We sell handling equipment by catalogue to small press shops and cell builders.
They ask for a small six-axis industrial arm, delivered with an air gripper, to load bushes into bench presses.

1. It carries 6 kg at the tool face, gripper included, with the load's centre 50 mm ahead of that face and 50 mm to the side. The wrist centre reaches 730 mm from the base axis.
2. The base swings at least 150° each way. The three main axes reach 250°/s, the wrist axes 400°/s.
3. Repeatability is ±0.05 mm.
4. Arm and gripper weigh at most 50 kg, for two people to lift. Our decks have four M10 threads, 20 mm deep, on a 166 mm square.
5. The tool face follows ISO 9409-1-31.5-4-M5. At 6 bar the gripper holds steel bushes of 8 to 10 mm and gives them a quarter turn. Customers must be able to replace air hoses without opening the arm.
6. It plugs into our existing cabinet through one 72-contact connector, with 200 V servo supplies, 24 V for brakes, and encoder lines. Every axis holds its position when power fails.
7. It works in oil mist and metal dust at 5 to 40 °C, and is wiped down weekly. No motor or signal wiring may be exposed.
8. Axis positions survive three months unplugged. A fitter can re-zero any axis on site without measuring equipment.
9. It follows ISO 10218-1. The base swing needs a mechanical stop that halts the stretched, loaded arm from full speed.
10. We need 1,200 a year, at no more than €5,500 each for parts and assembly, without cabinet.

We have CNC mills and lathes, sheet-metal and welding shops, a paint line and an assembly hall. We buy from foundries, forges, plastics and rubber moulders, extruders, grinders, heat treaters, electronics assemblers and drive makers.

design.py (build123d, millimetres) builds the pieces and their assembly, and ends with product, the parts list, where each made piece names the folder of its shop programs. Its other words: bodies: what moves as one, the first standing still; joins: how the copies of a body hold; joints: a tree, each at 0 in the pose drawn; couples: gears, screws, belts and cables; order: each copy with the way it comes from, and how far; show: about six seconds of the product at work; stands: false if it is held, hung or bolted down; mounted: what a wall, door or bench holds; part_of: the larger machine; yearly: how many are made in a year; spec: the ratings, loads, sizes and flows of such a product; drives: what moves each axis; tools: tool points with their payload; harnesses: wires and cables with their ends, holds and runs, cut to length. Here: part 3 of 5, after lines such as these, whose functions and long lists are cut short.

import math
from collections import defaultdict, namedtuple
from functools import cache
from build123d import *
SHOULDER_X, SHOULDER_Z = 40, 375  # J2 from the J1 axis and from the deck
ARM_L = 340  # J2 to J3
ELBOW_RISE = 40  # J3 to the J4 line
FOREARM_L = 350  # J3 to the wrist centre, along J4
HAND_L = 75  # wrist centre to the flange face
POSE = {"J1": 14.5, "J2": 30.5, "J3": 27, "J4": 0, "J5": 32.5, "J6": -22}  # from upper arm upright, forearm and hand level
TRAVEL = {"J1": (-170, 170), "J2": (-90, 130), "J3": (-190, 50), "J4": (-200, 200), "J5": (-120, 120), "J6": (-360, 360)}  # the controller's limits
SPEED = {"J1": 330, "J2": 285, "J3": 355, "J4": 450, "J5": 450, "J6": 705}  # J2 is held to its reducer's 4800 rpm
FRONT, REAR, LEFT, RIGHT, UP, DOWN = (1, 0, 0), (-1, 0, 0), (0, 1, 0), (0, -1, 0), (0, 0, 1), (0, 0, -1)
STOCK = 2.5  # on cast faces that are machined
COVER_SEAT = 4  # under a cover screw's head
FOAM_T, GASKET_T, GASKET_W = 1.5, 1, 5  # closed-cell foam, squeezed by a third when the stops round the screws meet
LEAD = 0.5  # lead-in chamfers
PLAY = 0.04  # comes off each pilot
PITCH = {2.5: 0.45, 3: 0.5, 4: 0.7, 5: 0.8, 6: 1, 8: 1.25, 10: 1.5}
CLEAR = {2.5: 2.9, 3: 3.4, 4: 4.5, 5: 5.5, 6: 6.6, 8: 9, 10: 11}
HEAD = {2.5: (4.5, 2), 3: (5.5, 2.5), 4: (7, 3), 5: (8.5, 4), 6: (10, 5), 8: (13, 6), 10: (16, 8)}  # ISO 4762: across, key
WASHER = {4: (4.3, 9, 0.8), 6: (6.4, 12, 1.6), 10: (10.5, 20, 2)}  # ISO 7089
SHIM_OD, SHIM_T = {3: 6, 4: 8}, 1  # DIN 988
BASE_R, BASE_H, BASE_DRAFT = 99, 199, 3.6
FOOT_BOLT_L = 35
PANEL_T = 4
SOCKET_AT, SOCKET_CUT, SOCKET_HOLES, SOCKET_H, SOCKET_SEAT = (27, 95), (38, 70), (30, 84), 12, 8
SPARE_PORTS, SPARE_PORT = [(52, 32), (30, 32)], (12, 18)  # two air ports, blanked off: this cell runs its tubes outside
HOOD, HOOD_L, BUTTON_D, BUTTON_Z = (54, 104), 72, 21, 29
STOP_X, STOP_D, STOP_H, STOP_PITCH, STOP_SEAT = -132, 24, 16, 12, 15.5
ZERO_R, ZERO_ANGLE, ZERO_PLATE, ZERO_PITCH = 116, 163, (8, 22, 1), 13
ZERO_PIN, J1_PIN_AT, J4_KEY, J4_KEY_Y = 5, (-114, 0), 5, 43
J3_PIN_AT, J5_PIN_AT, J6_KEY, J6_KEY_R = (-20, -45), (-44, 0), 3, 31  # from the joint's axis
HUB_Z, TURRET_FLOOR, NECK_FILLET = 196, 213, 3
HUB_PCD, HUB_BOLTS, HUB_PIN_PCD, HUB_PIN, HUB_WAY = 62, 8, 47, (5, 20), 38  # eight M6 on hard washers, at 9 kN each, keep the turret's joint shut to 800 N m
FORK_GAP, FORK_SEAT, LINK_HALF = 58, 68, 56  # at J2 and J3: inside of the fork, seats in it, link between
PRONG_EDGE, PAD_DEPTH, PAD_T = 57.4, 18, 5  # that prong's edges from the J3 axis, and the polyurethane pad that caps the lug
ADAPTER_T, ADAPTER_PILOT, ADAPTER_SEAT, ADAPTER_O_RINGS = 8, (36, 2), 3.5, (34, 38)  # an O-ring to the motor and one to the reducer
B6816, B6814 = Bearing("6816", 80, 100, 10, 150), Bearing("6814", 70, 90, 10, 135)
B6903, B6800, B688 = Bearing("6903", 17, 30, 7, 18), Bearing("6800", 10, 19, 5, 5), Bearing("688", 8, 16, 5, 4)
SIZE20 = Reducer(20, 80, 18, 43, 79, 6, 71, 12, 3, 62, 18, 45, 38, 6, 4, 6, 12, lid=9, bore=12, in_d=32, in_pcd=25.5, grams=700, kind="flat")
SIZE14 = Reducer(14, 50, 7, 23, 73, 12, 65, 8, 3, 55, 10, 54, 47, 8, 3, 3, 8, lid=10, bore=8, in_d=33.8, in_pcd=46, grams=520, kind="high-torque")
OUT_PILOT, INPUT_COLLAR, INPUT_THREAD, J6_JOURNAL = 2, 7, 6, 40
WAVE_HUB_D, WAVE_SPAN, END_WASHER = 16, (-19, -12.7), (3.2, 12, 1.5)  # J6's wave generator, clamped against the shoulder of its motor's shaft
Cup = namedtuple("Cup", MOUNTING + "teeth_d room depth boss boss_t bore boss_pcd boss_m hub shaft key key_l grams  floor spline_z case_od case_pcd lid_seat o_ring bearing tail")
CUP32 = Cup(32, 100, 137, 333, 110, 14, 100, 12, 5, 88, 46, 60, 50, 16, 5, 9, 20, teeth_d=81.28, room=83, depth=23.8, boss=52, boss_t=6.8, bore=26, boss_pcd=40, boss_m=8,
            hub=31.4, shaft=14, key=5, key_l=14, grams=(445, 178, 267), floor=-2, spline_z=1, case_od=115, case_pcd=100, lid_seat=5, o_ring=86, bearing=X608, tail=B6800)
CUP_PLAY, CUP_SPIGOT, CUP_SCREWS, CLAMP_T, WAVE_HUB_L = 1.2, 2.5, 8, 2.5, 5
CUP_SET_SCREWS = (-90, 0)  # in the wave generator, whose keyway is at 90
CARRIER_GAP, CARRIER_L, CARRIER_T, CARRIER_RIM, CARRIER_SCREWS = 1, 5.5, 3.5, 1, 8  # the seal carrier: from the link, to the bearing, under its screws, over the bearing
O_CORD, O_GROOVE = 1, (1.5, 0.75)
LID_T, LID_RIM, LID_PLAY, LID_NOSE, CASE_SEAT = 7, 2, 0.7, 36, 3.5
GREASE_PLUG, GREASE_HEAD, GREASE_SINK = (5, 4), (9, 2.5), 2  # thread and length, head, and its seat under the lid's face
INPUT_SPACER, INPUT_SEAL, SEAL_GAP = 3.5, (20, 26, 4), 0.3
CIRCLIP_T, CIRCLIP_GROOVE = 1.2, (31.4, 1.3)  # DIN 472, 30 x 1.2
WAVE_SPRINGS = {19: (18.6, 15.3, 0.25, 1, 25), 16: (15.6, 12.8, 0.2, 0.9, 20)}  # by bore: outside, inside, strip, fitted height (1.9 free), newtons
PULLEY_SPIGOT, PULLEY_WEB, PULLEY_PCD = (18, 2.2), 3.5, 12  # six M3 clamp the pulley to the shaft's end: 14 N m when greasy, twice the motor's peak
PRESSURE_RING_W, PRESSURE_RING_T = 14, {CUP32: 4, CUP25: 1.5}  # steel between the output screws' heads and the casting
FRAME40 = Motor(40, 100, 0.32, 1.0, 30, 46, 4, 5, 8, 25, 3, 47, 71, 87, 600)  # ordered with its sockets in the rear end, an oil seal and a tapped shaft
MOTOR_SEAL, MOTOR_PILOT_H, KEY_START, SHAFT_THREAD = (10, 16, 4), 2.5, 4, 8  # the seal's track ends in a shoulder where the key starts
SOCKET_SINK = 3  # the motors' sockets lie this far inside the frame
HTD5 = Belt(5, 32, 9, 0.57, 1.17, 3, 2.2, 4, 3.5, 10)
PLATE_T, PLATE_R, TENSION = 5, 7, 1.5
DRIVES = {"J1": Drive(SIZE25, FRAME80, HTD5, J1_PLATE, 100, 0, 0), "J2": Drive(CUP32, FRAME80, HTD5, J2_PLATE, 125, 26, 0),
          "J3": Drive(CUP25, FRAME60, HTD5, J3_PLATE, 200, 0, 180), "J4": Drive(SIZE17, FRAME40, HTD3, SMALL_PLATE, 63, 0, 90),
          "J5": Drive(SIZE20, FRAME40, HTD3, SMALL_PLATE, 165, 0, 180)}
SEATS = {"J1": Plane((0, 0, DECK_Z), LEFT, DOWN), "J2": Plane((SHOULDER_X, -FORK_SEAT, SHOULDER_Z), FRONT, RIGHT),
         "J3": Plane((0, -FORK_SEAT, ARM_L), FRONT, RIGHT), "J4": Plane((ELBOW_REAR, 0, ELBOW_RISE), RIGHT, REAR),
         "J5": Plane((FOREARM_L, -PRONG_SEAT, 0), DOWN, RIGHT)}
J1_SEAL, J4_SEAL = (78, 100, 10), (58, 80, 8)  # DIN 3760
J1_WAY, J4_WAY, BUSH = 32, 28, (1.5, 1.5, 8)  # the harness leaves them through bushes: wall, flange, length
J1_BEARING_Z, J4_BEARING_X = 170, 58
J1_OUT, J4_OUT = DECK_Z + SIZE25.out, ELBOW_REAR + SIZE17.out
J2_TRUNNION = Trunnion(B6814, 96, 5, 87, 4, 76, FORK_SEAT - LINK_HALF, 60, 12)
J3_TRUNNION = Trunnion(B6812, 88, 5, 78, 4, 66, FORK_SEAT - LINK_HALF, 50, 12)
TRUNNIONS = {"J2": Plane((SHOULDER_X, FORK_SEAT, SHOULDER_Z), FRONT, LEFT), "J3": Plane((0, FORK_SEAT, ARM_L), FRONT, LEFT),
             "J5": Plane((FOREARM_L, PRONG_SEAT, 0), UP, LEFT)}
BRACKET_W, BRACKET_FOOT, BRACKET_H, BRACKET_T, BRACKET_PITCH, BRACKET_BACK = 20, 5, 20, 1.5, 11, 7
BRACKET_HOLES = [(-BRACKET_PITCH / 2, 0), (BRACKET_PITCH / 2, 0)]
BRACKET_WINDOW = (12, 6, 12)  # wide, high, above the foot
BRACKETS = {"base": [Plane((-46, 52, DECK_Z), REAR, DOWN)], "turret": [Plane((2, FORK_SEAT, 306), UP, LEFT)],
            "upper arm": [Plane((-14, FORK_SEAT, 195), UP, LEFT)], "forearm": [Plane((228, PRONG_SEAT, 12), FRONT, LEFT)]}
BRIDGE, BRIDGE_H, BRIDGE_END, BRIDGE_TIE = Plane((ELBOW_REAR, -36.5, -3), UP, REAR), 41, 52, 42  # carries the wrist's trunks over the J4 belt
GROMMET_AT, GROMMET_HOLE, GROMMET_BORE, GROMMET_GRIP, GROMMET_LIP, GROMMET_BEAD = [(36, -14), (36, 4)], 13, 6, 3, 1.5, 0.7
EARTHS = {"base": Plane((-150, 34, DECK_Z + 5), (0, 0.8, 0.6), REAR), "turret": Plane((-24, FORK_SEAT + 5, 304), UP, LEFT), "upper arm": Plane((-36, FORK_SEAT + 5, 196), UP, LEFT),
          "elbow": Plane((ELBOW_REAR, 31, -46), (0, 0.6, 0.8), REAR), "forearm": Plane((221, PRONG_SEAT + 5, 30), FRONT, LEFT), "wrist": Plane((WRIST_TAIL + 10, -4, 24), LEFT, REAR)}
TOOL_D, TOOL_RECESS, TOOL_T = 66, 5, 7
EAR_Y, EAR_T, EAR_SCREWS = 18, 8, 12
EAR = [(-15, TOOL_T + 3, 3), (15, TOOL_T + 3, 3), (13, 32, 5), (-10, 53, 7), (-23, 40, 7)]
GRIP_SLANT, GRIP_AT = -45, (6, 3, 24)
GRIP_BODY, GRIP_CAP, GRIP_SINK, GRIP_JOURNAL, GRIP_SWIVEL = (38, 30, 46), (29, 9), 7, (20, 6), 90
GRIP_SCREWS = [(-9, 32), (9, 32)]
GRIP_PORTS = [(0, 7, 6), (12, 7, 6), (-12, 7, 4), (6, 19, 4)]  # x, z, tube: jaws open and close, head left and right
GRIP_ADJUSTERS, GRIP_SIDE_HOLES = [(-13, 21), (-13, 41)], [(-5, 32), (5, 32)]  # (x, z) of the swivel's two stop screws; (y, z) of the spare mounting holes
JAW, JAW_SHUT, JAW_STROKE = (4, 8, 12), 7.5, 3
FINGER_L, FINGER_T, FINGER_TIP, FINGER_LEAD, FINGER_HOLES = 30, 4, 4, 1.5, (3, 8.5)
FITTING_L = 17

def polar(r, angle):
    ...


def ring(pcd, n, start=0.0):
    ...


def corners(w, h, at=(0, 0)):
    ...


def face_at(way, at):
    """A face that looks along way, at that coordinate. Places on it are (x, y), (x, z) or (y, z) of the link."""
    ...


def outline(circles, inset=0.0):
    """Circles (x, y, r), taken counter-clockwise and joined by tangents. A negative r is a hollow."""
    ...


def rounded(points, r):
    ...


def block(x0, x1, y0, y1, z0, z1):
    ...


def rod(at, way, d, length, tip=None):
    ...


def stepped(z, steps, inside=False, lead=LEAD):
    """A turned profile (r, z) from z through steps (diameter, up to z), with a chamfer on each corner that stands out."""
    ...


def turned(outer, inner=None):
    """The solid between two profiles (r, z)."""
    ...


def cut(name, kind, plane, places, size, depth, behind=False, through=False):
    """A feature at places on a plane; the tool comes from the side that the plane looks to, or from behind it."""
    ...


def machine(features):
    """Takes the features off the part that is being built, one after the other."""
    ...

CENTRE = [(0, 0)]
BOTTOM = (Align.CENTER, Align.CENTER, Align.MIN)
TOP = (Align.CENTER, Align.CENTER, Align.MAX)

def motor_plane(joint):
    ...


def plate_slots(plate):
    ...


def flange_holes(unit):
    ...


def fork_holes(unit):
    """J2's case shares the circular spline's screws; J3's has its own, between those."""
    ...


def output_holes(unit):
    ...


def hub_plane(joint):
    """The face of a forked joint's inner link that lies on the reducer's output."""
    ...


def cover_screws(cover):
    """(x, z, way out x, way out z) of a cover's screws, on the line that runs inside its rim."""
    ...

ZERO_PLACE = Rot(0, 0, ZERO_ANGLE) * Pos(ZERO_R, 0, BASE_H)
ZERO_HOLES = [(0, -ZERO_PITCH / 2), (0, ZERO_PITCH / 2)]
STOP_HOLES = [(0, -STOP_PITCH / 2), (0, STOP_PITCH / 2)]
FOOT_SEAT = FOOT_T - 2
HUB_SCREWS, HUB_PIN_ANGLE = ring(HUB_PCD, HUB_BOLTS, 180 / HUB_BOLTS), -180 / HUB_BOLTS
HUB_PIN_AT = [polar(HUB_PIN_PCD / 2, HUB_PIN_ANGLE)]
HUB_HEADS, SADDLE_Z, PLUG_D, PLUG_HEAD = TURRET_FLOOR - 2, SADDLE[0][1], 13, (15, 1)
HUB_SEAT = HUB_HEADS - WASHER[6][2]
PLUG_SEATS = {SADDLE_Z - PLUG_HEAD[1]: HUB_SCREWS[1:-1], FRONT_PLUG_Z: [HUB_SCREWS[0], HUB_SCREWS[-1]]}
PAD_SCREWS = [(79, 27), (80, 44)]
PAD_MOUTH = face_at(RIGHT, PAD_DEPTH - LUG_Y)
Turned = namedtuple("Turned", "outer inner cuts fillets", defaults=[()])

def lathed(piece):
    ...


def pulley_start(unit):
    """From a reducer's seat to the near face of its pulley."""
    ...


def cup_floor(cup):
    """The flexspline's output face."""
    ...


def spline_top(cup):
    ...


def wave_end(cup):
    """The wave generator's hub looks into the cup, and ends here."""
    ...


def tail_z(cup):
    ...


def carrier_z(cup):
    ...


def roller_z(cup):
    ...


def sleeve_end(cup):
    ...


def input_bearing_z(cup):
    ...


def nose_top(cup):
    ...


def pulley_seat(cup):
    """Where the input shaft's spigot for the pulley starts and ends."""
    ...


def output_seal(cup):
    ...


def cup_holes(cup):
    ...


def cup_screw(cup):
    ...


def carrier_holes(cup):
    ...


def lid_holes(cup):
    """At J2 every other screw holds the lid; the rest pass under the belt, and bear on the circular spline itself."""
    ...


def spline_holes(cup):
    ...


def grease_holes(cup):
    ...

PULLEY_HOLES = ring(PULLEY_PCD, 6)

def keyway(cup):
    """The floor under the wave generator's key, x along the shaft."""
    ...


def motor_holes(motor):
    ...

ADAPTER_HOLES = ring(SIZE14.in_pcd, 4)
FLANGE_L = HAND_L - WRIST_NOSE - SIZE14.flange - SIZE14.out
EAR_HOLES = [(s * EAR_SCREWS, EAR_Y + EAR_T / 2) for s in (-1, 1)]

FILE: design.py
def make_cable_bracket():
    t, back = BRACKET_T, BRACKET_BACK
    with BuildPart() as part:
        with BuildSketch(Plane.YZ) as section:
            Polygon((-BRACKET_FOOT, 0), (back + t, 0), (back + t, BRACKET_H), (back, BRACKET_H), (back, t), (-BRACKET_FOOT, t), align=None)
            fillet([v for v in section.vertices() if (v.X, v.Y) == (back + t, 0)], 2 * t)
            fillet([v for v in section.vertices() if (v.X, v.Y) == (back, t)], t)
        extrude(amount=BRACKET_W / 2, both=True)
        with GridLocations(BRACKET_PITCH, 0, 2, 1):
            Hole(CLEAR[3] / 2)
        with BuildSketch(Plane.XZ):
            with Locations((0, BRACKET_WINDOW[2])):
                RectangleRounded(*BRACKET_WINDOW[:2], 1)
        extrude(amount=-20, mode=Mode.SUBTRACT)
    return part.part


def make_cable_bridge():
    t, back, top = BRACKET_T, BRACKET_BACK, BRIDGE_H
    with BuildPart() as part:
        with BuildSketch(Plane.YZ) as section:
            Polygon((-BRACKET_FOOT, 0), (back + t, 0), (back + t, top - t), (BRIDGE_END, top - t), (BRIDGE_END, top), (back, top), (back, t), (-BRACKET_FOOT, t), align=None)
            fillet([v for v in section.vertices() if (v.X, v.Y) in ((back + t, 0), (back, top))], 2 * t)
            fillet([v for v in section.vertices() if (v.X, v.Y) in ((back, t), (back + t, top - t))], t)
        extrude(amount=BRACKET_W / 2, both=True)
        with Locations(BRACKET_HOLES):
            Hole(CLEAR[3] / 2)
        with BuildSketch(), Locations((0, BRIDGE_TIE)):
            RectangleRounded(*BRACKET_WINDOW[:2], 1, rotation=90)
        extrude(amount=top, mode=Mode.SUBTRACT)
    return part.part


# ================================================================ milled pieces
GRIP_PLACE = Pos(GRIP_AT) * Rot(0, GRIP_SLANT, 0)
EAR_TAPS = [(p.X, p.Z) for p in ((GRIP_PLACE * Pos(x, 0, z)).position for x, z in GRIP_SCREWS)]
FINGER = [(-JAW[1] / 2, 0), (JAW[1] / 2, 0), (JAW[1] / 2, JAW[2] + 2), (FINGER_TIP / 2, FINGER_L), (-FINGER_TIP / 2, FINGER_L), (-JAW[1] / 2, JAW[2] + 2)]


def make_gripper_plate():
    with BuildPart() as part:
        with BuildSketch():
            add(Face(outline(EAR)))
        extrude(amount=EAR_T)
        machine(EAR_CUTS)
    return part.part


EAR_CUTS = [cut("gripper screws", "tap", face_at(UP, EAR_T), EAR_TAPS, 4, EAR_T, through=True),
            cut("adapter screws", "tap", face_at(RIGHT, TOOL_T), [(x, EAR_T / 2) for x, _ in EAR_HOLES], 4, 9.2)]


def make_finger():
    with BuildPart() as part:
        with BuildSketch() as blank:
            Polygon(*FINGER, align=None)
            fillet(blank.vertices().group_by(Axis.Y)[-1], 1)
            with Locations([(0, z) for z in FINGER_HOLES]):
                Circle(2.5 / 2, mode=Mode.SUBTRACT)
        extrude(amount=FINGER_T)
        with BuildSketch(Plane.YZ), Locations((FINGER_L, FINGER_T)):  # lead-in on the gripping face
            RegularPolygon(FINGER_LEAD, 4)
        extrude(amount=FINGER_TIP, both=True, mode=Mode.SUBTRACT)
    return part.part


# ================================================================ bought units
def make_reducer_housing(unit):
    with BuildPart() as part:
        z = -unit.flange - unit.lid
        if unit is SIZE14:  # takes the motor's shaft itself; its crossed rollers lie in the flange, its gear behind them
            outer = [(unit.body - PLAY, -unit.flange), (unit.od - PLAY, 0)]
            inner = [(ADAPTER_PILOT[0], z + ADAPTER_PILOT[1] + 0.5), (unit.in_d + 0.6, -unit.flange - 0.3), (J6_JOURNAL + 0.6, 0)]
        else:
            outer = [(unit.pcd - HEAD[unit.m][0] - 3, -unit.flange), (unit.od, 0), (unit.body - PLAY, unit.out - 3)]
            inner = [(unit.in_d + 0.6, -unit.flange), (unit.bore + 5.6, 2), (unit.out_d + 0.6, unit.out - 3)]
        add(turned(stepped(z, outer), stepped(z, inner, inside=True, lead=0.2)))
        with Locations(flange_holes(unit)):
            Hole(CLEAR[unit.m] / 2, unit.flange)
        if unit is SIZE14:
            add([rod((x, y, z), UP, 3, INPUT_THREAD) for x, y in ADAPTER_HOLES], mode=Mode.SUBTRACT)
    return part.part


def out_thread(unit):
    return 6 if unit is SIZE14 else unit.out_screw - unit.hub_t - PRESSURE_RING_T.get(unit, 0) + 1.5

def make_reducer_output(unit):
    with BuildPart() as part:
        if unit is SIZE14:
            add(turned(stepped(-unit.flange, [(J6_JOURNAL, 0.5), (unit.out_d - PLAY, unit.out)])))
            with Locations((0, 0, 0.5)):
                Cylinder(WAVE_HUB_D / 2 + 1, 20, align=TOP, mode=Mode.SUBTRACT)
        else:
            add(turned(stepped(2.3, [(unit.out_d - PLAY, unit.out)])))
            Hole(unit.bore / 2 + 2.8)
        with Locations([(x, y, unit.out) for x, y in output_holes(unit)]):
            Hole(unit.out_m / 2, out_thread(unit))
    return part.part


def input_end(joint):
    return -pulley_start(DRIVES[joint].reducer) - DRIVES[joint].belt.spigot


def make_reducer_input(joint):
    unit, end = DRIVES[joint].reducer, input_end(joint)
    with BuildPart() as part:
        add(turned(stepped(end, [(unit.in_d - PLAY, end + INPUT_COLLAR), (unit.bore + 5, unit.out - 2)], lead=0.3)))
        Hole(unit.bore / 2)
        with Locations([(x, y, end) for x, y in ring(unit.in_pcd, 6)]):
            Cylinder(1.5, INPUT_THREAD, align=BOTTOM, mode=Mode.SUBTRACT)
    return part.part


def key_top(unit):
    return unit.shaft / 2 + 0.4 * unit.key


def keyed_bore(unit, z, length):
    return [rod((0, 0, z), UP, unit.shaft, length), block(0, key_top(unit) + 0.25, -unit.key / 2, unit.key / 2, z, z + length)]


def make_key(seat):  # DIN 6885 A
    with BuildPart() as key:
        with BuildSketch():
            SlotOverall(seat.key_l, seat.key)
        extrude(amount=seat.key)
    return key.part


# The three parts of a cup set: the circular spline and the flexspline have z = 0 on the circular spline's seat, the wave generator on the spline's opposite face, with z into the cup.
def make_circular_spline(cup):
    with BuildPart() as spline:
        Cylinder(cup.od / 2, cup.flange, align=BOTTOM)
        chamfer(spline.edges().filter_by(GeomType.CIRCLE), 0.01 * cup.od)
        Hole(0.501 * cup.teeth_d)
        with Locations(flange_holes(cup)):
            Hole(CLEAR[cup.m] / 2)
    return spline.part


def make_flexspline(cup):
    r, t, low, boss = 0.4965 * cup.teeth_d, 0.012 * cup.teeth_d, -cup.depth, cup.boss / 2
    outer = [(boss, low), (boss, low + t / 2), (r - 4 * t, low + t / 2), (r - t / 2, low + 4 * t), (r - t / 2, -t), (r, 0), (r, cup.flange)]
    inner = [(cup.bore / 2, low), (cup.bore / 2, low + cup.boss_t), (boss, low + cup.boss_t), (boss, low + 1.5 * t),
             (r - 4.5 * t, low + 1.5 * t), (r - 1.5 * t, low + 4.5 * t), (r - 1.5 * t, cup.flange)]
    return lathed(Turned(outer, inner, [cut("screws", "drill", face_at(UP, low + cup.boss_t), cup_holes(cup), CLEAR[cup.boss_m], cup.boss_t, through=True)]))


def make_cup_wave_generator(cup):
    ball, race = 0.07 * cup.teeth_d, 0.41 * cup.teeth_d
    with BuildPart() as part:
        Cylinder(0.475 * cup.teeth_d, cup.flange - 0.3, align=BOTTOM)
        with BuildSketch(face_at(UP, cup.flange)):  # between the races of its thin bearing
            Circle(race + 0.4 * ball)
            Circle(race - 0.4 * ball, mode=Mode.SUBTRACT)
        extrude(amount=-cup.flange / 2, mode=Mode.SUBTRACT)
        with Locations((0, 0, cup.flange / 2)), PolarLocations(race, 23):
            Sphere(ball / 2)
        Cylinder(cup.hub / 2, cup.flange + WAVE_HUB_L, align=BOTTOM)
        add([Rot(0, 0, 90) * solid for solid in keyed_bore(cup, 0, cup.flange + WAVE_HUB_L)], mode=Mode.SUBTRACT)
        add([Rot(0, 0, angle) * rod((0, 0, cup.flange + WAVE_HUB_L / 2), FRONT, 4, cup.hub / 2) for angle in CUP_SET_SCREWS], mode=Mode.SUBTRACT)
    return part.part


J6_MOTOR_Z = -SIZE14.flange - SIZE14.lid - ADAPTER_T
WAVE_HUB_END = J6_MOTOR_Z + FRAME40.reach + 0.2  # proud of the shaft's end, so that the washer clamps it


def make_wave_generator():
    with BuildPart() as part:
        add(turned(stepped(J6_MOTOR_Z + KEY_START, [(WAVE_HUB_D, WAVE_SPAN[0]), (SIZE14.in_d, WAVE_SPAN[1]), (WAVE_HUB_D, WAVE_HUB_END)])))
        add(keyed_bore(FRAME40, J6_MOTOR_Z, 2 * FRAME40.reach), mode=Mode.SUBTRACT)
    return part.part


def journal_d(motor):
    return MOTOR_SEAL[0] if motor is FRAME40 else motor.shaft


def motor_section(motor, inset=0.0):
    """Square, with the corners cut back for the mounting screws."""
    with BuildSketch() as section:
        Rectangle(motor.frame - 2 * inset, motor.frame - 2 * inset)
        flats = motor.pcd - HEAD[motor.m][0] - 1.5 - inset
        Rectangle(flats, flats, rotation=45, mode=Mode.INTERSECT)
        fillet(section.vertices(), 2)
    return section.sketch


def make_motor_stator(motor):
    with BuildPart() as part:
        with BuildSketch():
            Rectangle(motor.frame, motor.frame)
            Circle(motor.pcd / 2 + motor.m, mode=Mode.INTERSECT)
            with Locations(motor_holes(motor)):
                Circle(CLEAR[motor.m] / 2, mode=Mode.SUBTRACT)
        extrude(amount=-motor.flange)
        extrude(motor_section(motor), amount=-motor.stator)
        Cylinder(motor.pilot / 2, MOTOR_PILOT_H, align=BOTTOM)
        Hole(journal_d(motor) / 2 + 0.2)
        if motor is FRAME40:
            add(rod((0, 0, MOTOR_PILOT_H), DOWN, *MOTOR_SEAL[1:]), mode=Mode.SUBTRACT)
        with Locations((0, 0, -12)):
            Cylinder(0.25 * motor.frame + 0.4, motor.stator, align=TOP, mode=Mode.SUBTRACT)
    return part.part


def motor_sockets(motor):
    """Mouths of the power and of the encoder socket: x along the row of pins, z outward."""
    if motor is FRAME40:
        return [Plane((0, y, -motor.length), FRONT, DOWN) for y in (7, -7)]
    x = motor.frame / 2 - SOCKET_SINK
    return [Plane((x, 0, z), LEFT, FRONT) for z in (-(motor.stator + motor.brake) / 2 - 4, -(motor.brake + motor.length) / 2)]


def socket_holes(motor):
    """For a Micro-Fit 2x3 and a JST GH 7."""
    return [mouth * block(-w / 2, w / 2, -h / 2, h / 2, -deep, 1) for mouth, (w, h, deep) in zip(motor_sockets(motor), ((10.3, 7.3, 6.2), (11.8, 4.6, 3.2)))]


def make_motor_brake(motor):
    with BuildPart() as part:
        extrude(Pos(0, 0, -motor.stator) * motor_section(motor), amount=motor.stator - motor.brake)
        with Locations((0, 0, -motor.stator)):
            Cylinder(0.25 * motor.frame + 0.4, 6, align=TOP, mode=Mode.SUBTRACT)
        if motor is not FRAME40:
            add([motor_sockets(motor)[0] * block(-11, 11, -6.5, 6.5, 0, 2 * SOCKET_SINK), socket_holes(motor)[0]], mode=Mode.SUBTRACT)
        Hole(3.2, motor.length)
    return part.part


def make_motor_encoder(motor):
    with BuildPart() as part:
        extrude(Pos(0, 0, -motor.brake) * motor_section(motor, SOCKET_SINK), amount=motor.brake - motor.length)
        chamfer(part.edges().group_by(Axis.Z)[0], 1)
        with Locations((0, 0, -motor.brake)):
            Cylinder(3.2, 6, align=TOP, mode=Mode.SUBTRACT)
        add(socket_holes(motor), mode=Mode.SUBTRACT)
    return part.part


def make_motor_rotor(motor):
    drum, track = 0.5 * motor.frame, [(journal_d(motor), KEY_START)] if motor is FRAME40 else []
    with BuildPart() as part:  # encoder stub, brake disc, magnets, shaft
        add(turned(stepped(-motor.brake - 5, [(6, -motor.stator - 5), (drum, -motor.stator - 2), (motor.shaft, 6 - motor.stator), (drum, -13), *track, (motor.shaft - 0.02, motor.reach)], lead=0.2)))
        add(block(0, key_top(motor), 0.01 - motor.key / 2, motor.key / 2 - 0.01, KEY_START, motor.reach - 2))
        if track:
            add(rod((0, 0, motor.reach), DOWN, 3, SHAFT_THREAD), mode=Mode.SUBTRACT)
    return part.part


def tip_d(belt):
    return round(belt.teeth * belt.pitch / math.pi - 2 * belt.land, 2)


def grooves(belt, z, width):
    """The pulleys are hobbed to the HTD form by their maker; the grooves' tip radii are left off."""
    with BuildPart() as cutters:
        with BuildSketch(face_at(UP, z)):
            with PolarLocations(tip_d(belt) / 2, belt.teeth):
                SlotOverall(2 * belt.depth, belt.groove)
        extrude(amount=width)
    return cutters.part


def make_input_pulley(joint):
    """Centred on the reducer's input end and screwed to it."""
    unit, belt = DRIVES[joint].reducer, DRIVES[joint].belt
    width, web = belt.width + 2, belt.spigot + belt.web
    with BuildPart() as pulley:
        add(turned(stepped(0, [(tip_d(belt), width)], lead=0.3), stepped(0, [(unit.in_d, belt.spigot), (unit.bore, web), (unit.in_d, width)], inside=True, lead=0.3)))
        with Locations(ring(unit.in_pcd, 6)):
            Hole(CLEAR[3] / 2)
        add(grooves(belt, 0, width), mode=Mode.SUBTRACT)
    return pulley.part


def make_cup_pulley():
    """J2, J3: centred on the input shaft's end and screwed to it; counterbored over the lid's nose, so that the belt pulls close to the bearing."""
    start, (shoulder, end), width = pulley_start(CUP32), pulley_seat(CUP32), HTD5.width + 2
    bores = [(LID_NOSE + 2, shoulder), (PULLEY_SPIGOT[0], end), (5, end + PULLEY_WEB)]
    with BuildPart() as pulley:
        add(turned(stepped(start, [(tip_d(HTD5), start + width), (PULLEY_SPIGOT[0] + 8, end + PULLEY_WEB)], lead=0.3), stepped(start, bores, inside=True, lead=0.3)))
        with Locations(PULLEY_HOLES):
            Hole(CLEAR[3] / 2)
        add(grooves(HTD5, start, width), mode=Mode.SUBTRACT)
    return pulley.part


def belt_middle(drive):
    return pulley_start(drive.reducer) + drive.belt.width / 2 + 1


def set_screw_z(belt):
    """In the middle of a motor pulley's hub, from the middle of the belt."""
    return -(belt.width + belt.hub + 3) / 2


def make_motor_pulley(joint):
    drive = DRIVES[joint]
    belt, motor, d = drive.belt, drive.motor, tip_d(drive.belt)
    z0, z1 = [s * (belt.width + 1) / 2 for s in (-1, 1)]
    with BuildPart() as part:
        add(rod((0, 0, z0), UP, d, z1 - z0))
        add(grooves(belt, z0, z1 - z0), mode=Mode.SUBTRACT)
        add([rod((0, 0, z0 - 1), UP, d + 4, 1), rod((0, 0, z1), UP, d + 4, 1), rod((0, 0, z0 - 1), DOWN, motor.shaft + 16, belt.hub)])
        add(keyed_bore(motor, -20, 40), mode=Mode.SUBTRACT)
        add(rod((motor.shaft / 2 + 0.5, 0, set_screw_z(belt)), FRONT, 3, 10), mode=Mode.SUBTRACT)
    return part.part


def make_belt(joint):
    """Round two equal pulleys, the first at the origin and the second along x."""
    belt, span = DRIVES[joint].belt, DRIVES[joint].span
    r, wrap = belt.teeth * belt.pitch / (2 * math.pi), belt.teeth * belt.pitch / 2

    def point(s, inward):
        half, s = divmod(s % (2 * (span + wrap)), span + wrap)
        turn = max(s - span, 0) / r
        x, y = min(s, span) + (r - inward) * math.sin(turn), (r - inward) * math.cos(turn)
        return (span - x, -y) if half else (x, y)

    tooth = [(-0.45, 0), (-0.27, 0.8), (0.27, 0.8), (0.45, 0)]
    count = round(2 * (span + wrap) / belt.pitch)
    teeth = [point(k * belt.pitch + u * belt.groove, belt.land - 0.02 + h * belt.depth) for k in range(count) for u, h in tooth]
    with BuildPart() as part:
        extrude(Face(outline(rounded([(0, 0), (span, 0)], r + belt.back)), [Wire.make_polygon(teeth)]), amount=belt.width, dir=UP)
    return part.part


def make_bearing_ring(bearing, outer):
    """The outer ring carries balls or rollers and seals, and runs in the inner ring's groove."""
    split_r, w = bearing.d / 2 + 0.18 * (bearing.od - bearing.d), bearing.w
    race = [(split_r, 0), (split_r, 0.3 * w), (split_r - 0.8, w / 2), (split_r, 0.7 * w), (split_r, w)]
    if not outer:
        return lathed(Turned(race, stepped(0, [(bearing.d, w)], inside=True, lead=0.3), []))
    rim = bearing.od / 2 - 0.14 * (bearing.od - bearing.d)
    sealed = [(rim, 0), (rim, 0.4), *[(r + 0.1, min(max(z, 0.4), w - 0.4)) for r, z in race], (rim, w - 0.4), (rim, w)]
    return lathed(Turned(stepped(0, [(bearing.od, w)], lead=0.3), sealed, []))


def make_lip_seal(d, od, w):
    r, h = d / 2, (od + 0.25 - d) / 2  # the rubber case is oversize for its bore
    case = [(r + a * h, b * w) for a, b in ((0.93, 0), (1, 0.1), (1, 0.9), (0.93, 1), (0.72, 1), (0.72, 0.28))]
    lip = [(r + a * w, b * w) for a, b in ((0.22, 0), (0.2, 0.28), (0, 0.72), (0.23, 0.95), (0.36, 0.88), (0.32, 0.28))]
    return lathed(Turned(case, lip, []))


def make_o_ring(d):
    with BuildPart() as part:
        Torus((d + O_CORD) / 2, O_CORD / 2)
    return part.part


def make_circlip():  # DIN 472
    r = CIRCLIP_GROOVE[0] / 2
    with BuildPart() as part:
        with BuildSketch():
            Circle(r)
            with Locations((0.6, 0)):
                Circle(r - 2.3, mode=Mode.SUBTRACT)
            with Locations([polar(r - 2.4, a) for a in (-26, 26)]):
                Circle(2.3)
                Circle(1, mode=Mode.SUBTRACT)
            with Locations((r, 0)):
                Rectangle(12, 7, mode=Mode.SUBTRACT)
        extrude(amount=CIRCLIP_T)
    return part.part


def make_wave_spring(bore):
    od, d, t, high, _ = WAVE_SPRINGS[bore]
    rims = [Edge.make_spline([(*polar(r, a), (high - t) * math.cos(math.radians(1.5 * a)) ** 2) for a in range(0, 360, 10)], periodic=True) for r in (d / 2, od / 2)]
    with BuildPart() as part:
        extrude(Face.make_surface_from_curves(*rims), amount=t, dir=UP)
    return part.part


def make_bush(d):
    wall, flange, length = BUSH
    with BuildPart() as part:
        add(turned(stepped(-length, [(d + 0.08, 0), (d + 5, flange)]), [(d / 2 - wall, -length), (d / 2 - wall, flange)]))
        fillet(part.edges().group_by(Axis.Z)[-1].sort_by(SortBy.RADIUS)[0], 2.5)
    return part.part


def make_screw(standard, m, length):
    across_head, key = HEAD[m]
    with BuildPart() as screw:
        Cylinder(m / 2, length, align=TOP)
        if standard == "ISO4762":
            high = m
            Cylinder(across_head / 2, high, align=BOTTOM)
            chamfer(screw.edges().sort_by(Axis.Z)[-1], 0.1 * m)
        elif standard == "ISO7380":
            high, key = 0.55 * m, key - 0.5
            Cylinder(0.95 * m, high, align=BOTTOM)
            fillet(screw.edges().sort_by(Axis.Z)[-1], 0.45 * m)
        else:
            high, key = 0, m / 2
        with BuildSketch(face_at(UP, high)):
            RegularPolygon(key / 2, 6, major_radius=False)
        extrude(amount=-0.4 * m, mode=Mode.SUBTRACT)
    return screw.part


def make_grease_plug():
    """Its collar stops on the lid and squeezes an O-ring; its thread ends inside the lid."""
    (m, length), (across_head, high) = GREASE_PLUG, GREASE_HEAD
    with BuildPart() as plug:
        Cylinder(across_head / 2, high, align=BOTTOM)
        chamfer(plug.edges().sort_by(Axis.Z)[-1], 0.3)
        Cylinder(m / 2 + 1.3 * O_CORD, O_GROOVE[1], align=BOTTOM, mode=Mode.SUBTRACT)
        with Locations((0, 0, high)):
            Cylinder(m / 2, high + length, align=TOP)
        with BuildSketch(face_at(UP, high)):
            RegularPolygon(m / 4, 6, major_radius=False)
        extrude(amount=-high, mode=Mode.SUBTRACT)
    return plug.part


def make_ring(d, od, length):
    with BuildPart() as part:
        Cylinder(od / 2, length, align=BOTTOM)
        Hole(d / 2)
    return part.part


def make_dowel(d, length):
    with BuildPart() as dowel:
        add(turned(stepped(0, [(d, length)])))
    return dowel.part


def make_plug(d, head, high, grip):
    ribs = [(d / 2 + out, z + up) for z in (-grip, 2 - grip) for out, up in ((-0.2, 0), (0.5, 1.5), (-0.2, 1.5))]  # squeezed in the hole
    with BuildPart() as plug:
        add(turned([*ribs, (d / 2 - 0.2, 0), *stepped(0, [(head, high)], lead=0.3)]))
        Cylinder(d / 2 - 1.5, grip, align=TOP, mode=Mode.SUBTRACT)
    return plug.part


def make_grommet():
    r, tip = GROMMET_HOLE / 2, -GROMMET_GRIP - GROMMET_LIP
    outer = [(r - LEAD, tip), (r + GROMMET_BEAD, -GROMMET_GRIP), (r, -GROMMET_GRIP), (r, 0), *stepped(0, [(GROMMET_HOLE + 2 * GROMMET_LIP, GROMMET_LIP)])]
    with BuildPart() as part:
        add(turned(outer, stepped(tip, [(GROMMET_BORE, GROMMET_LIP)], inside=True, lead=1)))
        Box(GROMMET_HOLE, 0.2, GROMMET_HOLE, align=(Align.MIN, Align.CENTER, Align.CENTER), mode=Mode.SUBTRACT)  # the slit by which it goes round its trunk
    return part.part


def make_socket_housing():
    with BuildPart() as part:
        with BuildSketch():
            RectangleRounded(*HOOD, 12)
        extrude(amount=SOCKET_H)
        with BuildSketch():
            RectangleRounded(*SOCKET_CUT, 3)
        extrude(amount=SOCKET_H - 3, mode=Mode.SUBTRACT)
        with Locations([(x, y, SOCKET_H) for x, y in corners(*SOCKET_HOLES)]):
            CounterBoreHole(CLEAR[4] / 2, 4, SOCKET_H - SOCKET_SEAT)
        with BuildSketch(face_at(UP, SOCKET_H)):  # the inserts, on which the hood locks
            RectangleRounded(*SOCKET_CUT, 3)
        extrude(amount=12)
    return part.part


def make_hood():
    w, h = HOOD
    with BuildPart() as part:
        for z, less in ((0, 0), (40, 1), (HOOD_L, 7)):
            with BuildSketch(face_at(UP, SOCKET_H + z)):
                RectangleRounded(w - less, h - 3 * less, 12 + less)
        loft()
        fillet(part.edges().group_by(Axis.Z)[-1], 8)
        with BuildSketch(face_at(UP, SOCKET_H + HOOD_L)):  # cable gland
            RegularPolygon(17, 6)
        extrude(amount=8)
        add(turned(stepped(SOCKET_H + HOOD_L + 8, [(28, SOCKET_H + HOOD_L + 24)], lead=2)))
        add([rod((0, s * (h / 2 - 6), BUTTON_Z), (0, s, 0), BUTTON_D + 10, 7, BUTTON_D + 5) for s in (-1, 1)])
        with BuildSketch(face_at(UP, SOCKET_H)):
            RectangleRounded(*SOCKET_CUT, 3)
        extrude(amount=HOOD_L - 14, mode=Mode.SUBTRACT)
        Hole(9)
    return part.part


def make_hood_button():
    with BuildPart() as part:
        Cylinder(BUTTON_D / 2, 2.5, align=BOTTOM)
        fillet(part.edges().sort_by(Axis.Z)[-1], 1.5)
        with Locations((0, 0, 2.5)):
            Box(11, 1.5, 2, mode=Mode.SUBTRACT)
    return part.part


JAW_Z = GRIP_BODY[2] + GRIP_CAP[1]


def make_gripper_body():
    w, t, length = GRIP_BODY
    with BuildPart() as part:
        Box(w, t, length, align=BOTTOM)
        chamfer(part.edges().filter_by(Axis.Z), 1.5)
        add(rod((0, 0, length), DOWN, *GRIP_JOURNAL), mode=Mode.SUBTRACT)
        add([rod((x, -t / 2, z), LEFT, d, deep) for x, z in GRIP_SCREWS for d, deep in ((CLEAR[4], t), (7.5, GRIP_SINK))], mode=Mode.SUBTRACT)
        add([rod((x, -t / 2, z), LEFT, 5, 5) for x, z, _ in GRIP_PORTS], mode=Mode.SUBTRACT)
        add([rod((s * w / 2, y, z), (-s, 0, 0), 3, 4) for y, z in GRIP_SIDE_HOLES for s in (-1, 1)], mode=Mode.SUBTRACT)
        with BuildSketch(face_at(RIGHT, -t / 2)), Locations(GRIP_ADJUSTERS):  # lock nuts
            RegularPolygon(3.5, 6, major_radius=False)
        extrude(amount=3)
        add([rod((x, -t / 2, z), RIGHT, 4, 14) for x, z in GRIP_ADJUSTERS])
    return part.part


def make_gripper_head():
    (journal, deep), length = GRIP_JOURNAL, GRIP_BODY[2]
    with BuildPart() as part:
        add(turned(stepped(length - deep, [(journal - 0.1, length + 0.3), (GRIP_CAP[0], JAW_Z)])))
        add([block(-15, 15, -4.05, 4.05, JAW_Z - 3, JAW_Z), block(-12, 12, -6.05, 6.05, JAW_Z - 6.05, JAW_Z - 2.95)], mode=Mode.SUBTRACT)  # the jaws' guide
    return part.part


def make_gripper_jaw():
    with BuildPart() as part:
        add([block(0.25, 12 - JAW_STROKE, -6, 6, JAW_Z - 6, JAW_Z - 3), block(0.25, 12 - JAW_STROKE, -4, 4, JAW_Z - 4, JAW_Z + 1)])
        add(block(JAW_SHUT, JAW_SHUT + JAW[0], -JAW[1] / 2, JAW[1] / 2, JAW_Z - 2.9, JAW_Z + 1 + JAW[2]))
        add([rod((0, 0, JAW_Z + 1 + z), FRONT, CLEAR[2.5], 14) for z in FINGER_HOLES], mode=Mode.SUBTRACT)
    return part.part


def make_spare_port():
    across_flats, length = SPARE_PORT
    with BuildPart() as part:
        add(turned(stepped(-PANEL_T, [(5, 0), (across_flats - 0.5, length - 5), (across_flats - 4, length - 3), (across_flats - 1, length)], lead=0.3)))
        with BuildSketch():
            RegularPolygon(across_flats / 2, 6, major_radius=False)
        extrude(amount=5)
    return part.part


def make_fitting(tube):
    with BuildPart() as part:
        add(turned(stepped(-4, [(5, 0), (tube + 4, FITTING_L - 3), (tube + 2, FITTING_L - 1.5), (tube + 4, FITTING_L)], lead=0.3)))
        with Locations((0, 0, FITTING_L)):
            CounterBoreHole(1.2, tube / 2, 12)
        with BuildSketch():  # it is tightened by a key through its mouth
            RegularPolygon(1.25, 6, major_radius=False)
        extrude(amount=FITTING_L, mode=Mode.SUBTRACT)
    return part.part


# ================================================================ where the links stand
LINKS = ["base", "turret", "upper arm", "elbow", "forearm", "wrist", "flange"]
ON, MOVES = dict(zip(POSE, LINKS)), dict(zip(POSE, LINKS[1:]))
MOUNT_Z = FOOT_BOLT_L - FOOT_SEAT - WASHER[10][2]  # top of the cell's deck: the foot bolts go this far into it
AT = {"base": Pos(0, 0, MOUNT_Z) * Rot(0, 0, 90)}
AT["turret"] = AT["base"] * Rot(0, 0, POSE["J1"])
AT["upper arm"] = AT["turret"] * Pos(SHOULDER_X, 0, SHOULDER_Z) * Rot(0, POSE["J2"], 0)
AT["elbow"] = AT["upper arm"] * Pos(0, 0, ARM_L) * Rot(0, POSE["J3"], 0)
AT["forearm"] = AT["elbow"] * Pos(0, 0, ELBOW_RISE) * Rot(POSE["J4"], 0, 0)
AT["wrist"] = AT["forearm"] * Pos(FOREARM_L, 0, 0) * Rot(0, POSE["J5"], 0)
AT["flange"] = AT["wrist"] * Plane((HAND_L, 0, 0), RIGHT, FRONT).location * Rot(0, 0, POSE["J6"])
GRIPPER = AT["flange"] * GRIP_PLACE
FLIP = Rot(180, 0, 0)


def on(link, plane):
    return AT[link] * plane.location


def lift(z):
    return Pos(0, 0, z)


def point(frame, at=(0, 0, 0)):
    return [round(v, 3) for v in (frame * Pos(at)).position]


def way(frame, along=UP):
    return [round(v, 6) for v in (frame * Pos(along)).position - frame.position]


# The face of each reducer's output, z away from the reducer
OUTPUTS = {"J1": on("turret", face_at(UP, J1_OUT)), "J4": on("forearm", face_at(FRONT, J4_OUT)) * Rot(0, 0, 30), "J6": AT["flange"] * lift(-FLANGE_L),
           **{joint: on(MOVES[joint], hub_plane(joint)) * FLIP for joint in TRUNNIONS}}

# ================================================================ copies, in the order of assembly
PLACES, BODIES, BOUGHT = defaultdict(list), defaultdict(list, {link: [] for link in LINKS}), {}
JOINS, COUPLES, MOTORS, SERVOS, PULLEYS, STUDS = [], [], [], {}, {}, {}
JOINTS = [{"name": joint, "type": "hinge", "on": ON[joint], "moves": MOVES[joint], "at": point(OUTPUTS[joint]), "axis": way(OUTPUTS[joint]),
           "range": [end - POSE[joint] for end in TRAVEL[joint]]} for joint in POSE]
# Black socket screws are class 12.9; those that go into aluminium, or whose heads bear on a casting, are tightened as class 8.8.
# Those of the seal carriers pull across a gap, and would dish the ring: they are tightened crosswise, to 0.3 N m.
# Screws go in with thread locker, those of the plastic covers and buffers with a nylon patch and 0.4 N m
SCREWS = {"Screw": ("ISO4762", "blackened steel"), "Cover screw": ("ISO4762", "stainless steel"), "Stop screw": ("ISO4762", "stainless steel"),
          "Button screw": ("ISO7380", "blackened steel"), "Zero plate screw": ("ISO7380", "stainless steel"), "Earth screw": ("ISO4762", "brass"),
          "Set screw": ("ISO4026", "blackened steel")}


def place(name, body, *frames, **bought):
    """Enters copies of a piece on a body, and gives their names."""
    first = len(PLACES[name]) + 1
    PLACES[name] += frames
    names = [f"{name}-{first + k}" for k in range(len(frames))]
    BODIES[body] += names
    if bought:
        BOUGHT[name] = bought
    return names


def put(copies, frame, travel):
    return {"put": copies, "from": way(frame), "travel": travel}


def fit(name, body, frame, travel=20, **bought):
    """One copy, which comes in along its own z; a negative travel brings it from the other side."""
    return put(place(name, body, frame, **bought), frame if travel > 0 else frame * FLIP, abs(travel))


def aside(name, steps, frame, travel):
    return [{"group": name, "steps": steps}, put([f"@{name}"], frame, travel)]


def pressed(step, into):
    JOINS.extend([copy, into, "press"] for copy in step["put"])
    return step


def screw(m, length, body, frame, spots=CENTRE, kind="Screw", behind=False, travel=None):
    standard, finish = SCREWS[kind]
    frames = [frame * Pos(*spot[:2]) * (FLIP if behind else Pos()) for spot in spots]
    return put(place(f"{kind} M{m}x{length}", body, *frames, bought=f"{standard} M{m}x{length}", finish=finish), frames[0], travel or length + 2)


def tapped(m, spots, z, depth):
    return [{"male": False, "d": m, "pitch": PITCH[m], "from": [x, y, z], "to": [x, y, z + depth]} for x, y in spots]


def radial_thread(z, r0, r1, m=3, angles=(0,)):
    return [{"male": False, "d": m, "pitch": PITCH[m], "from": point(Rot(0, 0, a), (r1, 0, z)), "to": point(Rot(0, 0, a), (r0, 0, z))} for a in angles]


def shims(d, body, *frames):
    return place(f"Shim ring {d}", body, *frames, bought=f"shim ring {d} x {SHIM_OD[d]} x {SHIM_T}, steel, DIN 988", material="steel", finish="steel")


def spacer(d, length, body, frame):
    return fit(f"Spacer {d}", body, frame, -30, bought=f"bearing spacer ring {d} x {d + 3} x {length}, steel", material="steel", finish="steel")


def fit_key(seat, body, frame, shaft):
    size = f"{seat.key} x {seat.key} x {seat.key_l}"
    return pressed(fit(f"Key {seat.key}x{seat.key_l}", body, frame, 10, bought=f"parallel key DIN6885 A {size}, steel C45", material="steel C45", finish="steel"), shaft)


def fit_seal(name, size, rubber, body, back, into):
    """back: the seal's outer face, z toward the grease."""
    return pressed(fit(name, body, back, -35, bought="shaft seal DIN 3760 A {} x {} x {}, ".format(*size) + rubber, material=f"rubber {rubber}", finish="black rubber"), into)


def fit_o_ring(d, body, floor):
    return fit(f"O-ring {d}", body, floor * lift(O_CORD / 2), bought=f"ORING {d}x{O_CORD}", material="rubber NBR")


def fit_earth(link):
    seat = on(link, EARTHS[link])
    steps = [fit("Washer M4", link, seat), screw(4, 8, link, seat * lift(WASHER[4][2]), kind="Earth screw")]
    STUDS[link] = steps[1]["put"][0]
    return steps


def spindle(name, link, frame):
    JOINTS.append({"name": name, "type": "hinge", "on": link, "moves": name, "at": point(frame), "axis": way(frame)})
    return name


def reducer_name(unit):
    return f"{unit.kind} strain wave reducer unit size {unit.size}, {unit.ratio}:1, with crossed-roller output bearing and seals"


def reducer(joint, unit, frame):
    """Housing and output of a reducer, with their shares of its mass."""
    shares = (0.73, 0.21) if unit is SIZE20 else (0.6, 0.34)
    sold = {"bought": reducer_name(unit), "material": "steel", "finish": "steel"}
    return (place(f"Reducer {unit.size} housing", ON[joint], frame, grams=round(shares[0] * unit.grams), **sold)
            + place(f"Reducer {unit.size} output", MOVES[joint], OUTPUTS[joint] * lift(-unit.out), grams=round(shares[1] * unit.grams),
                    threads=tapped(unit.out_m, output_holes(unit), unit.out, -out_thread(unit)), **sold))


def servo(joint, motor, unit, frame, shaft):
    """Stator, brake, encoder and rotor of a joint's motor."""
    sold = f"AC servo motor 200 V {motor.watts} W, {motor.torque} N m, {motor.amps} A, 6000 rpm, with 24 V spring brake and 23-bit absolute encoder with buffer capacitor"
    sold += ", oil seal and tapped shaft" if motor is FRAME40 else ""
    parts = [("stator", ON[joint], frame, 0.53, "black paint"), ("rotor", spindle(f"{joint} rotor", ON[joint], frame), shaft, 0.2, "steel"),
             ("brake", ON[joint], frame, 0.22, "dark grey paint"), ("encoder", ON[joint], frame, 0.05, "black plastic")]
    copies = [place(f"Motor {motor.watts} W {part}", body, at, bought=sold, grams=round(share * motor.grams), finish=finish)[0] for part, body, at, share, finish in parts]
    if motor is FRAME40:
        BOUGHT[f"Motor {motor.watts} W rotor"]["threads"] = tapped(3, CENTRE, motor.reach, -SHAFT_THREAD)
        copies += place(f"Motor {motor.watts} W oil seal", ON[joint], frame * lift(MOTOR_PILOT_H - MOTOR_SEAL[2]), bought=sold, grams=1, material="rubber FKM", finish="black rubber")
        JOINS.append([copies[-1], copies[0], "press"])
    MOTORS.append({"joint": joint, "by": copies[:2], "rated": unit.rated, "peak": unit.peak, "speed": SPEED[joint], "brake": True})
    SERVOS[joint] = (motor, frame, copies)
    return put(copies, frame * FLIP, motor.reach + 10)


def key_screw(body, seat, shaft, z, length):
    return screw(3, length, body, shaft * Plane((key_top(seat) + length, 0, z), z_dir=FRONT).location, kind="Set screw")


def pulley_name(belt):
    return f"timing pulley HTD {belt.pitch}M, {belt.teeth} teeth, for a {belt.width} mm belt"


def belt_line(joint):
    """On a reducer's seat, x toward its motor."""
    return on(ON[joint], SEATS[joint]) * Rot(0, 0, -90 - DRIVES[joint].slant)


def fit_unit(joint, travel):
    drive, seat, line = DRIVES[joint], on(ON[joint], SEATS[joint]), belt_line(joint)
    unit, belt, body = drive.reducer, drive.belt, spindle(f"{joint} input", ON[joint], OUTPUTS[joint])
    copies = reducer(joint, unit, seat * FLIP) + place(
        f"Reducer {unit.size} wave generator", body, line * FLIP, bought=reducer_name(unit), material="steel", finish="steel",
        grams=round(0.06 * unit.grams), threads=tapped(3, ring(unit.in_pcd, 6), input_end(joint), INPUT_THREAD))
    COUPLES.append({"follows": body, "drive": joint, "ratio": -unit.ratio, "between": [copies[2], copies[1]], "unit": True})
    face = line * lift(pulley_start(unit))
    PULLEYS[joint] = fit(f"Input pulley {belt.pitch}M", body, face, material="aluminium", finish="aluminium",
                         bought=f"{pulley_name(belt)}, stepped bore {unit.in_d}, six holes")
    return [put(copies, seat, travel), screw(unit.m, 2 * unit.flange, ON[joint], seat * lift(unit.flange), flange_holes(unit)),
            PULLEYS[joint], screw(3, 8, body, face * lift(belt.spigot + belt.web), ring(unit.in_pcd, 6))]


def cup_part(cup, k):
    """Circular spline, flexspline or wave generator, as sold."""
    name = f"strain wave reducer, cup component set {cup.size}, {cup.ratio} to 1, {cup.rated} N m, boss for {CUP_SCREWS} x M{cup.boss_m}"
    return {"bought": name, "material": ("cast iron", "alloy steel", "bearing steel")[k], "finish": "steel", "grams": cup.grams[k]}


def output_side(joint):
    """Sleeve, crossed-roller bearing, seal, hub and cup. Even greasy (friction 0.1), the cup's screws hold 1.2 times the peak torque."""
    cup, fork, link, hub = DRIVES[joint].reducer, ON[joint], MOVES[joint], f"{joint} output hub-1"
    seat, turning, spring = on(fork, SEATS[joint]), OUTPUTS[joint] * FLIP * lift(cup.out), WAVE_SPRINGS[cup.tail.od]
    return [fit(f"{joint} reducer sleeve", fork, seat), fit_bearing(cup.bearing, seat * lift(roller_z(cup) + cup.bearing.w) * FLIP, fork, link, onto=hub),
            fit(f"{joint} output hub", link, turning, 50), pressed(fit(f"{joint} seal ring", link, turning, -20), hub),
            fit_o_ring(cup.bearing.od, fork, seat * lift(sleeve_end(cup)) * FLIP), fit(f"{joint} seal carrier", fork, seat, -20),
            screw(2.5, 8, fork, seat * lift(roller_z(cup) + CARRIER_RIM - CARRIER_T), carrier_holes(cup), behind=True),
            fit_seal(f"{joint} lip seal", output_seal(cup), "NBR", fork, seat * lift(carrier_z(cup)), f"{joint} seal carrier-1"),
            fit(f"Cup set {cup.size} flexspline", link, turning * lift(cup.spline_z), 50, **cup_part(cup, 1)), fit(f"{joint} clamp ring", link, turning, 50),
            screw(cup.boss_m, cup_screw(cup), link, turning * lift(cup_floor(cup) + cup.boss_t + CLAMP_T), cup_holes(cup), travel=50),
            fit(f"Wave spring {cup.tail.od}", link, turning * lift(tail_z(cup) - spring[3]), 40, material="spring steel", finish="steel", flexible=True,
                bought="wave spring washer {0} x {1} x {2}, {4} N".format(*spring))]


def input_side(joint, body):
    """The shaft with its wave generator and both bearings, in the lid."""
    cup, fork, shaft = DRIVES[joint].reducer, ON[joint], f"{joint} input shaft-1"
    seat, line, set_z = on(fork, SEATS[joint]), belt_line(joint), cup.flange + WAVE_HUB_L / 2
    hub_inward = line * lift(spline_top(cup)) * Rot(0, 0, 90) * FLIP
    spindle_steps = [fit(f"{joint} input shaft", body, line), fit_bearing(B6903, seat * lift(input_bearing_z(cup) + B6903.w) * FLIP, fork, body, onto=shaft)]
    return [fit(f"{joint} reducer lid", fork, seat), *aside(f"{joint} input shaft with bearing", spindle_steps, seat * FLIP, 40),
            fit("Circlip", fork, seat * lift(input_bearing_z(cup) - CIRCLIP_T), -40, material="spring steel", finish="blackened steel", flexible=True,
                bought="bore circlip DIN 472 {} x {}, groove {} x {}".format(B6903.od, CIRCLIP_T, *CIRCLIP_GROOVE)),
            fit_seal("Input lip seal", INPUT_SEAL, "FKM", fork, seat * lift(nose_top(cup)) * FLIP, f"{joint} reducer lid-1"),
            spacer(B6903.d, INPUT_SPACER, body, line * lift(spline_top(cup))), fit_key(cup, body, line * keyway(cup).location, shaft),
            fit(f"Cup set {cup.size} wave generator", body, hub_inward, 30, threads=radial_thread(set_z, cup.shaft / 2, cup.hub / 2, 4, CUP_SET_SCREWS), **cup_part(cup, 2)),
            *[screw(4, 6, body, hub_inward * Rot(0, 0, a) * Plane((cup.shaft / 2 + 6, 0, set_z), z_dir=FRONT).location, kind="Set screw") for a in CUP_SET_SCREWS],
            spacer(cup.tail.d, SHIM_T, body, line * lift(wave_end(cup) - SHIM_T)),
            fit_bearing(cup.tail, line * lift(tail_z(cup) + cup.tail.w) * FLIP, MOVES[joint], body, onto=shaft)]

def fit_cup_set(joint, travel):
    """The output side and the input side are built on the bench, and close on the circular spline with an O-ring each. The case is filled through its upper port."""
    cup, fork = DRIVES[joint].reducer, ON[joint]
    seat, line, top, body = on(fork, SEATS[joint]), belt_line(joint), spline_top(cup), spindle(f"{joint} input", fork, OUTPUTS[joint])
    steps = aside(f"{joint} output side", output_side(joint), seat, travel)
    spline = [fit_o_ring(cup.o_ring, fork, seat * lift(cup.spline_z - O_GROOVE[1])), fit(f"Cup set {cup.size} circular spline", fork, seat * lift(cup.spline_z), 30, **cup_part(cup, 0))]
    if cup is CUP32:
        steps += [*spline, screw(cup.m, 25, fork, seat * lift(top), spline_holes(cup))]
    else:
        steps += [screw(cup.m, 10, fork, seat * lift(cup.floor + CASE_SEAT), fork_holes(cup)), *spline]
    steps += aside(f"{joint} input side", [*input_side(joint, body), fit_o_ring(cup.o_ring, fork, seat * lift(top + O_GROOVE[1]) * FLIP)], seat, travel)
    PULLEYS[joint] = fit("Cup pulley", body, line, material="steel", finish="steel", bought=f"{pulley_name(HTD5)}, steel, stepped bore {PULLEY_SPIGOT[0]}, six holes")
    COUPLES.append({"follows": body, "drive": joint, "ratio": -cup.ratio, "between": [f"Cup set {cup.size} {part}-1" for part in ("wave generator", "flexspline")], "unit": True})
    return [*steps, screw(cup.m, 30 if cup is CUP32 else 20, fork, seat * lift(top + cup.lid_seat), lid_holes(cup)),
            *fit_grease_plugs(fork, seat * lift(top + LID_T - GREASE_SINK), grease_holes(cup)),
            PULLEYS[joint], screw(3, 8, body, line * lift(pulley_seat(cup)[1] + PULLEY_WEB), PULLEY_HOLES)]


def fit_grease_plugs(body, seat, spots):
    (m, length), frames = GREASE_PLUG, [seat * Pos(at) for at in spots]
    plugs = place(f"Grease plug M{m}x{length}", body, *frames, bought=f"blanking screw plug M{m} with collar, hexagon socket and O-ring groove", material="steel", finish="zinc steel",
                  threads=[{"male": True, "d": m, "pitch": PITCH[m], "from": [0, 0, 0], "to": [0, 0, -length]}])
    return [*[fit_o_ring(m, body, frame) for frame in frames], put(plugs, seat, 10)]


def fit_output_screws(joint, unit, travel):
    """With their pressure ring at J2 and J3, where full preload holds 480 and 190 N m even when greasy."""
    seat, link = OUTPUTS[joint] * lift(unit.hub_t), MOVES[joint]
    under = [fit(f"{joint} pressure ring", link, seat, travel)] if unit in PRESSURE_RING_T else []
    return [*under, screw(unit.out_m, unit.out_screw, link, seat * lift(PRESSURE_RING_T.get(unit, 0)), output_holes(unit), travel=travel)]


def fit_motor(joint, travel):
    """The motor gets its plate and pulley on the bench. Its plate's slots tension the belt."""
    drive, link = DRIVES[joint], ON[joint]
    motor, belt, seat, shaft = drive.motor, drive.belt, on(link, motor_plane(joint)), belt_line(joint) * Pos(drive.span, 0)
    frame, slots = seat * Rot(0, 0, drive.clock), plate_slots(drive.plate)
    turned_over = lift(PLATE_T) * Rot(0, 180, 0) if drive.clock % 180 else Pos()
    profile, length = f"HTD {belt.pitch}M", 2 * drive.span + belt.teeth * belt.pitch
    pulley = fit(f"Motor pulley {motor.shaft}", f"{joint} rotor", shaft * lift(belt_middle(drive)), motor.reach, material="aluminium", finish="aluminium",
                 bought=f"{pulley_name(belt)}, flanged, bore {motor.shaft} with keyway",
                 threads=radial_thread(set_screw_z(belt), key_top(motor), motor.shaft / 2 + 8))
    loop = place(f"{joint} belt", link, belt_line(joint) * lift(belt_middle(drive) - belt.width / 2),
                 bought=f"timing belt {profile}, {length} long, {belt.width} wide", material="rubber", finish="black rubber")
    COUPLES.append({"follows": f"{joint} rotor", "drive": f"{joint} input", "between": pulley["put"] + PULLEYS[joint]["put"], "belt": loop[0]})
    bench = [fit(drive.plate.name, link, seat * turned_over), servo(joint, motor, drive.reducer, frame, shaft),
             screw(motor.m, motor.flange + PLATE_T, link, frame * lift(-motor.flange), motor_holes(motor), behind=True),
             pulley, key_screw(f"{joint} rotor", motor, shaft, belt_middle(drive) + set_screw_z(belt), 5)]
    return [*aside(f"{joint} motor", bench, seat, travel), {"put": loop, "in_place": "wound"},
            put(place("Washer M4", link, *[seat * Pos(x, y, PLATE_T) for x, y in slots], bought="ISO7089 M4"), seat, 10),
            screw(4, 12, link, seat * lift(PLATE_T + WASHER[4][2]), slots)]


def fit_bearing(bearing, frame, housing, shaft, into=None, onto=None):
    """housing, shaft: the bodies of its rings. One ring at most is pressed, into or onto a copy; the other slides."""
    sold = {"bought": f"{bearing.kind.format(bearing.name)}, {bearing.d} x {bearing.od} x {bearing.w}", "material": "steel", "finish": "steel"}
    outer = place(f"Bearing {bearing.name} outer ring", housing, frame, grams=round(0.65 * bearing.grams), **sold)
    inner = place(f"Bearing {bearing.name} inner ring", shaft, frame, grams=round(0.35 * bearing.grams), **sold)
    JOINS.extend([rings[0], seat, "press"] for rings, seat in ((outer, into), (inner, onto)) if seat)
    return put(outer + inner, frame, 45)


def fit_shaft(joint, bearing, at, seal, seal_at, housing):
    """Cable tube, hollow shaft, support bearing and lip seal of J1 and J4. at and seal_at count from the reducer's output."""
    out, link, unit = OUTPUTS[joint], MOVES[joint], DRIVES[joint].reducer
    return [fit(f"{joint} cable tube", link, out, 200), fit(f"{joint} shaft", link, out, 150), *fit_output_screws(joint, unit, 150),
            fit_bearing(bearing, out * lift(at), ON[joint], link, into=housing), fit_seal(f"{joint} lip seal", seal, "NBR", ON[joint], out * lift(seal_at) * FLIP, housing)]


def fit_bush(d, body, frame, into):
    return pressed(fit(f"Cable bush {d}", body, frame, 12, bought=f"push-in nylon cable bush for a {d} mm hole", material="PA6", finish="black plastic"), into)


def fit_in_fork(joint, piece, half, pin, come):
    """A link gets its bearing on the bench and slides into the fork; the reducer closes on it from the right, and the trunnion slides in from the left."""
    link, seat, unit = MOVES[joint], on(ON[joint], TRUNNIONS[joint]), DRIVES[joint].reducer
    bench = [fit(piece, link, AT[link]), *fit_earth(link), fit_bearing(pin.bearing, on(link, face_at(RIGHT, half - pin.bearing.w)) * FLIP, link, ON[joint], into=f"{piece}-1")]
    return [*aside(link, bench, come, 200), *(fit_cup_set if isinstance(unit, Cup) else fit_unit)(joint, 70), *fit_output_screws(joint, unit, 130),
            fit(f"{joint} trunnion", ON[joint], seat, 50), screw(pin.m, pin.screw, ON[joint], seat * lift(pin.flange), ring(pin.pcd, 6))]


def fit_brackets(link):
    seats = [on(link, seat) for seat in BRACKETS[link]]
    return [step for seat in seats for step in (fit("Cable bracket", link, seat, 40), screw(3, 6, link, seat * lift(BRACKET_T), BRACKET_HOLES))]


def fit_covers(link, cover, gasket_name, left, right, left_x):
    steps = []
    for side, name, x_dir in ((1, left, left_x), (-1, right, FRONT)):
        seam = on(link, Plane((0, side * (cover.seam + GASKET_T), 0), x_dir, (0, side, 0)))
        heads = on(link, face_at(RIGHT, side * (cover.seam + GASKET_T + COVER_SEAT)))
        steps += [put(place(gasket_name, link, on(link, face_at(RIGHT, side * cover.seam + max(side, 0) * FOAM_T))), seam, 40), fit(name, link, seam, 40),
                  screw(cover.m, 2 * cover.m + 4, link, heads, cover_screws(cover), "Cover screw", behind=side > 0)]
    return steps


def fit_gasket(name, body, face, spots, m, side=1):
    """A plate's gasket on one side of a face, with a steel ring in each hole for the plate to stop on."""
    step = fit(name, body, face * lift(min(side, 0) * FOAM_T), 20 * side)
    return [step, {**step, "put": shims(m, body, *[face * Pos(x, y, min(side, 0) * GASKET_T) for x, y in spots])}]


def fit_dowels(d, length, proud, body, frame, spots, into):
    return pressed(put(place(f"Dowel {d}x{length}", body, *[frame * Pos(x, y, proud - length) for x, y in spots], bought=f"ISO2338 {d}x{length}"), frame, length), into)


def fit_zero_plug(joint, at, into):
    seat = TRUNNIONS[joint]
    return fit_plugs(ZERO_PIN, ON[joint], [AT[ON[joint]] * Pos(at[0], STOCK, at[1]) * seat.location], into)


def fit_plugs(d, body, frames, into):
    return pressed(put(place(f"Plug {d}", body, *frames, bought=f"push-in rubber blanking plug for a {d} mm hole", material="rubber NBR", finish="white rubber"), frames[0], 12), into)


STOP_PLACE = AT["base"] * Pos(STOP_X, 0, BASE_H)
ORDER = [fit("Base", "base", AT["base"]), *fit_earth("base"), *fit_unit("J1", 110), *fit_brackets("base"), *fit_motor("J1", 200),
         *fit_shaft("J1", B6816, J1_BEARING_Z - J1_OUT, J1_SEAL, J1_BEARING_Z + B6816.w + J1_SEAL[2] - J1_OUT, "Base-1"),
         pressed(fit("Stop block", "base", STOP_PLACE), "Base-1"), fit("Stop buffer", "base", STOP_PLACE), screw(3, 8, "base", STOP_PLACE * lift(STOP_SEAT), STOP_HOLES, "Stop screw"),
         fit("Zero plate", "base", AT["base"] * ZERO_PLACE), screw(3, 6, "base", AT["base"] * ZERO_PLACE * lift(ZERO_PLATE[2]), ZERO_HOLES, "Zero plate screw")]

HUB = AT["turret"] * lift(HUB_Z)
ORDER += [fit_dowels(*HUB_PIN, HUB_PIN[1] / 2, "turret", HUB, HUB_PIN_AT, "J1 shaft-1"), fit_bush(J1_WAY, "turret", HUB, "J1 shaft-1"), fit("Turret", "turret", AT["turret"], 40),
          put(place("Washer M6", "turret", *[AT["turret"] * Pos(x, y, HUB_SEAT) for x, y in HUB_SCREWS], bought="ISO7089 M6 300 HV", material="steel", finish="zinc steel"), HUB, 135),
          screw(6, 25, "turret", AT["turret"] * lift(HUB_HEADS), HUB_SCREWS, travel=135), *fit_earth("turret"),
          fit_plugs(PLUG_D, "turret", [AT["turret"] * Pos(x, y, z) for z, spots in PLUG_SEATS.items() for x, y in spots], "Turret-1"),
          *fit_in_fork("J2", "Upper arm", LINK_HALF, J2_TRUNNION, AT["upper arm"]), *fit_motor("J2", 170), *fit_brackets("turret")]

PAD_TOP = on("elbow", PAD_MOUTH) * lift(PAD_DEPTH + PAD_T)
ORDER += [*fit_in_fork("J3", "Elbow housing", LINK_HALF, J3_TRUNNION, AT["upper arm"]), *fit_motor("J3", 150), *fit_brackets("upper arm"), fit_zero_plug("J3", J3_PIN_AT, "Upper arm-1"),
          fit("Stop pad", "elbow", on("elbow", PAD_MOUTH), 30), put(place("Washer M4", "elbow", *[PAD_TOP * Pos(at) for at in PAD_SCREWS]), PAD_TOP, 10),
          screw(4, 12, "elbow", PAD_TOP * lift(WASHER[4][2]), PAD_SCREWS, "Cover screw")]
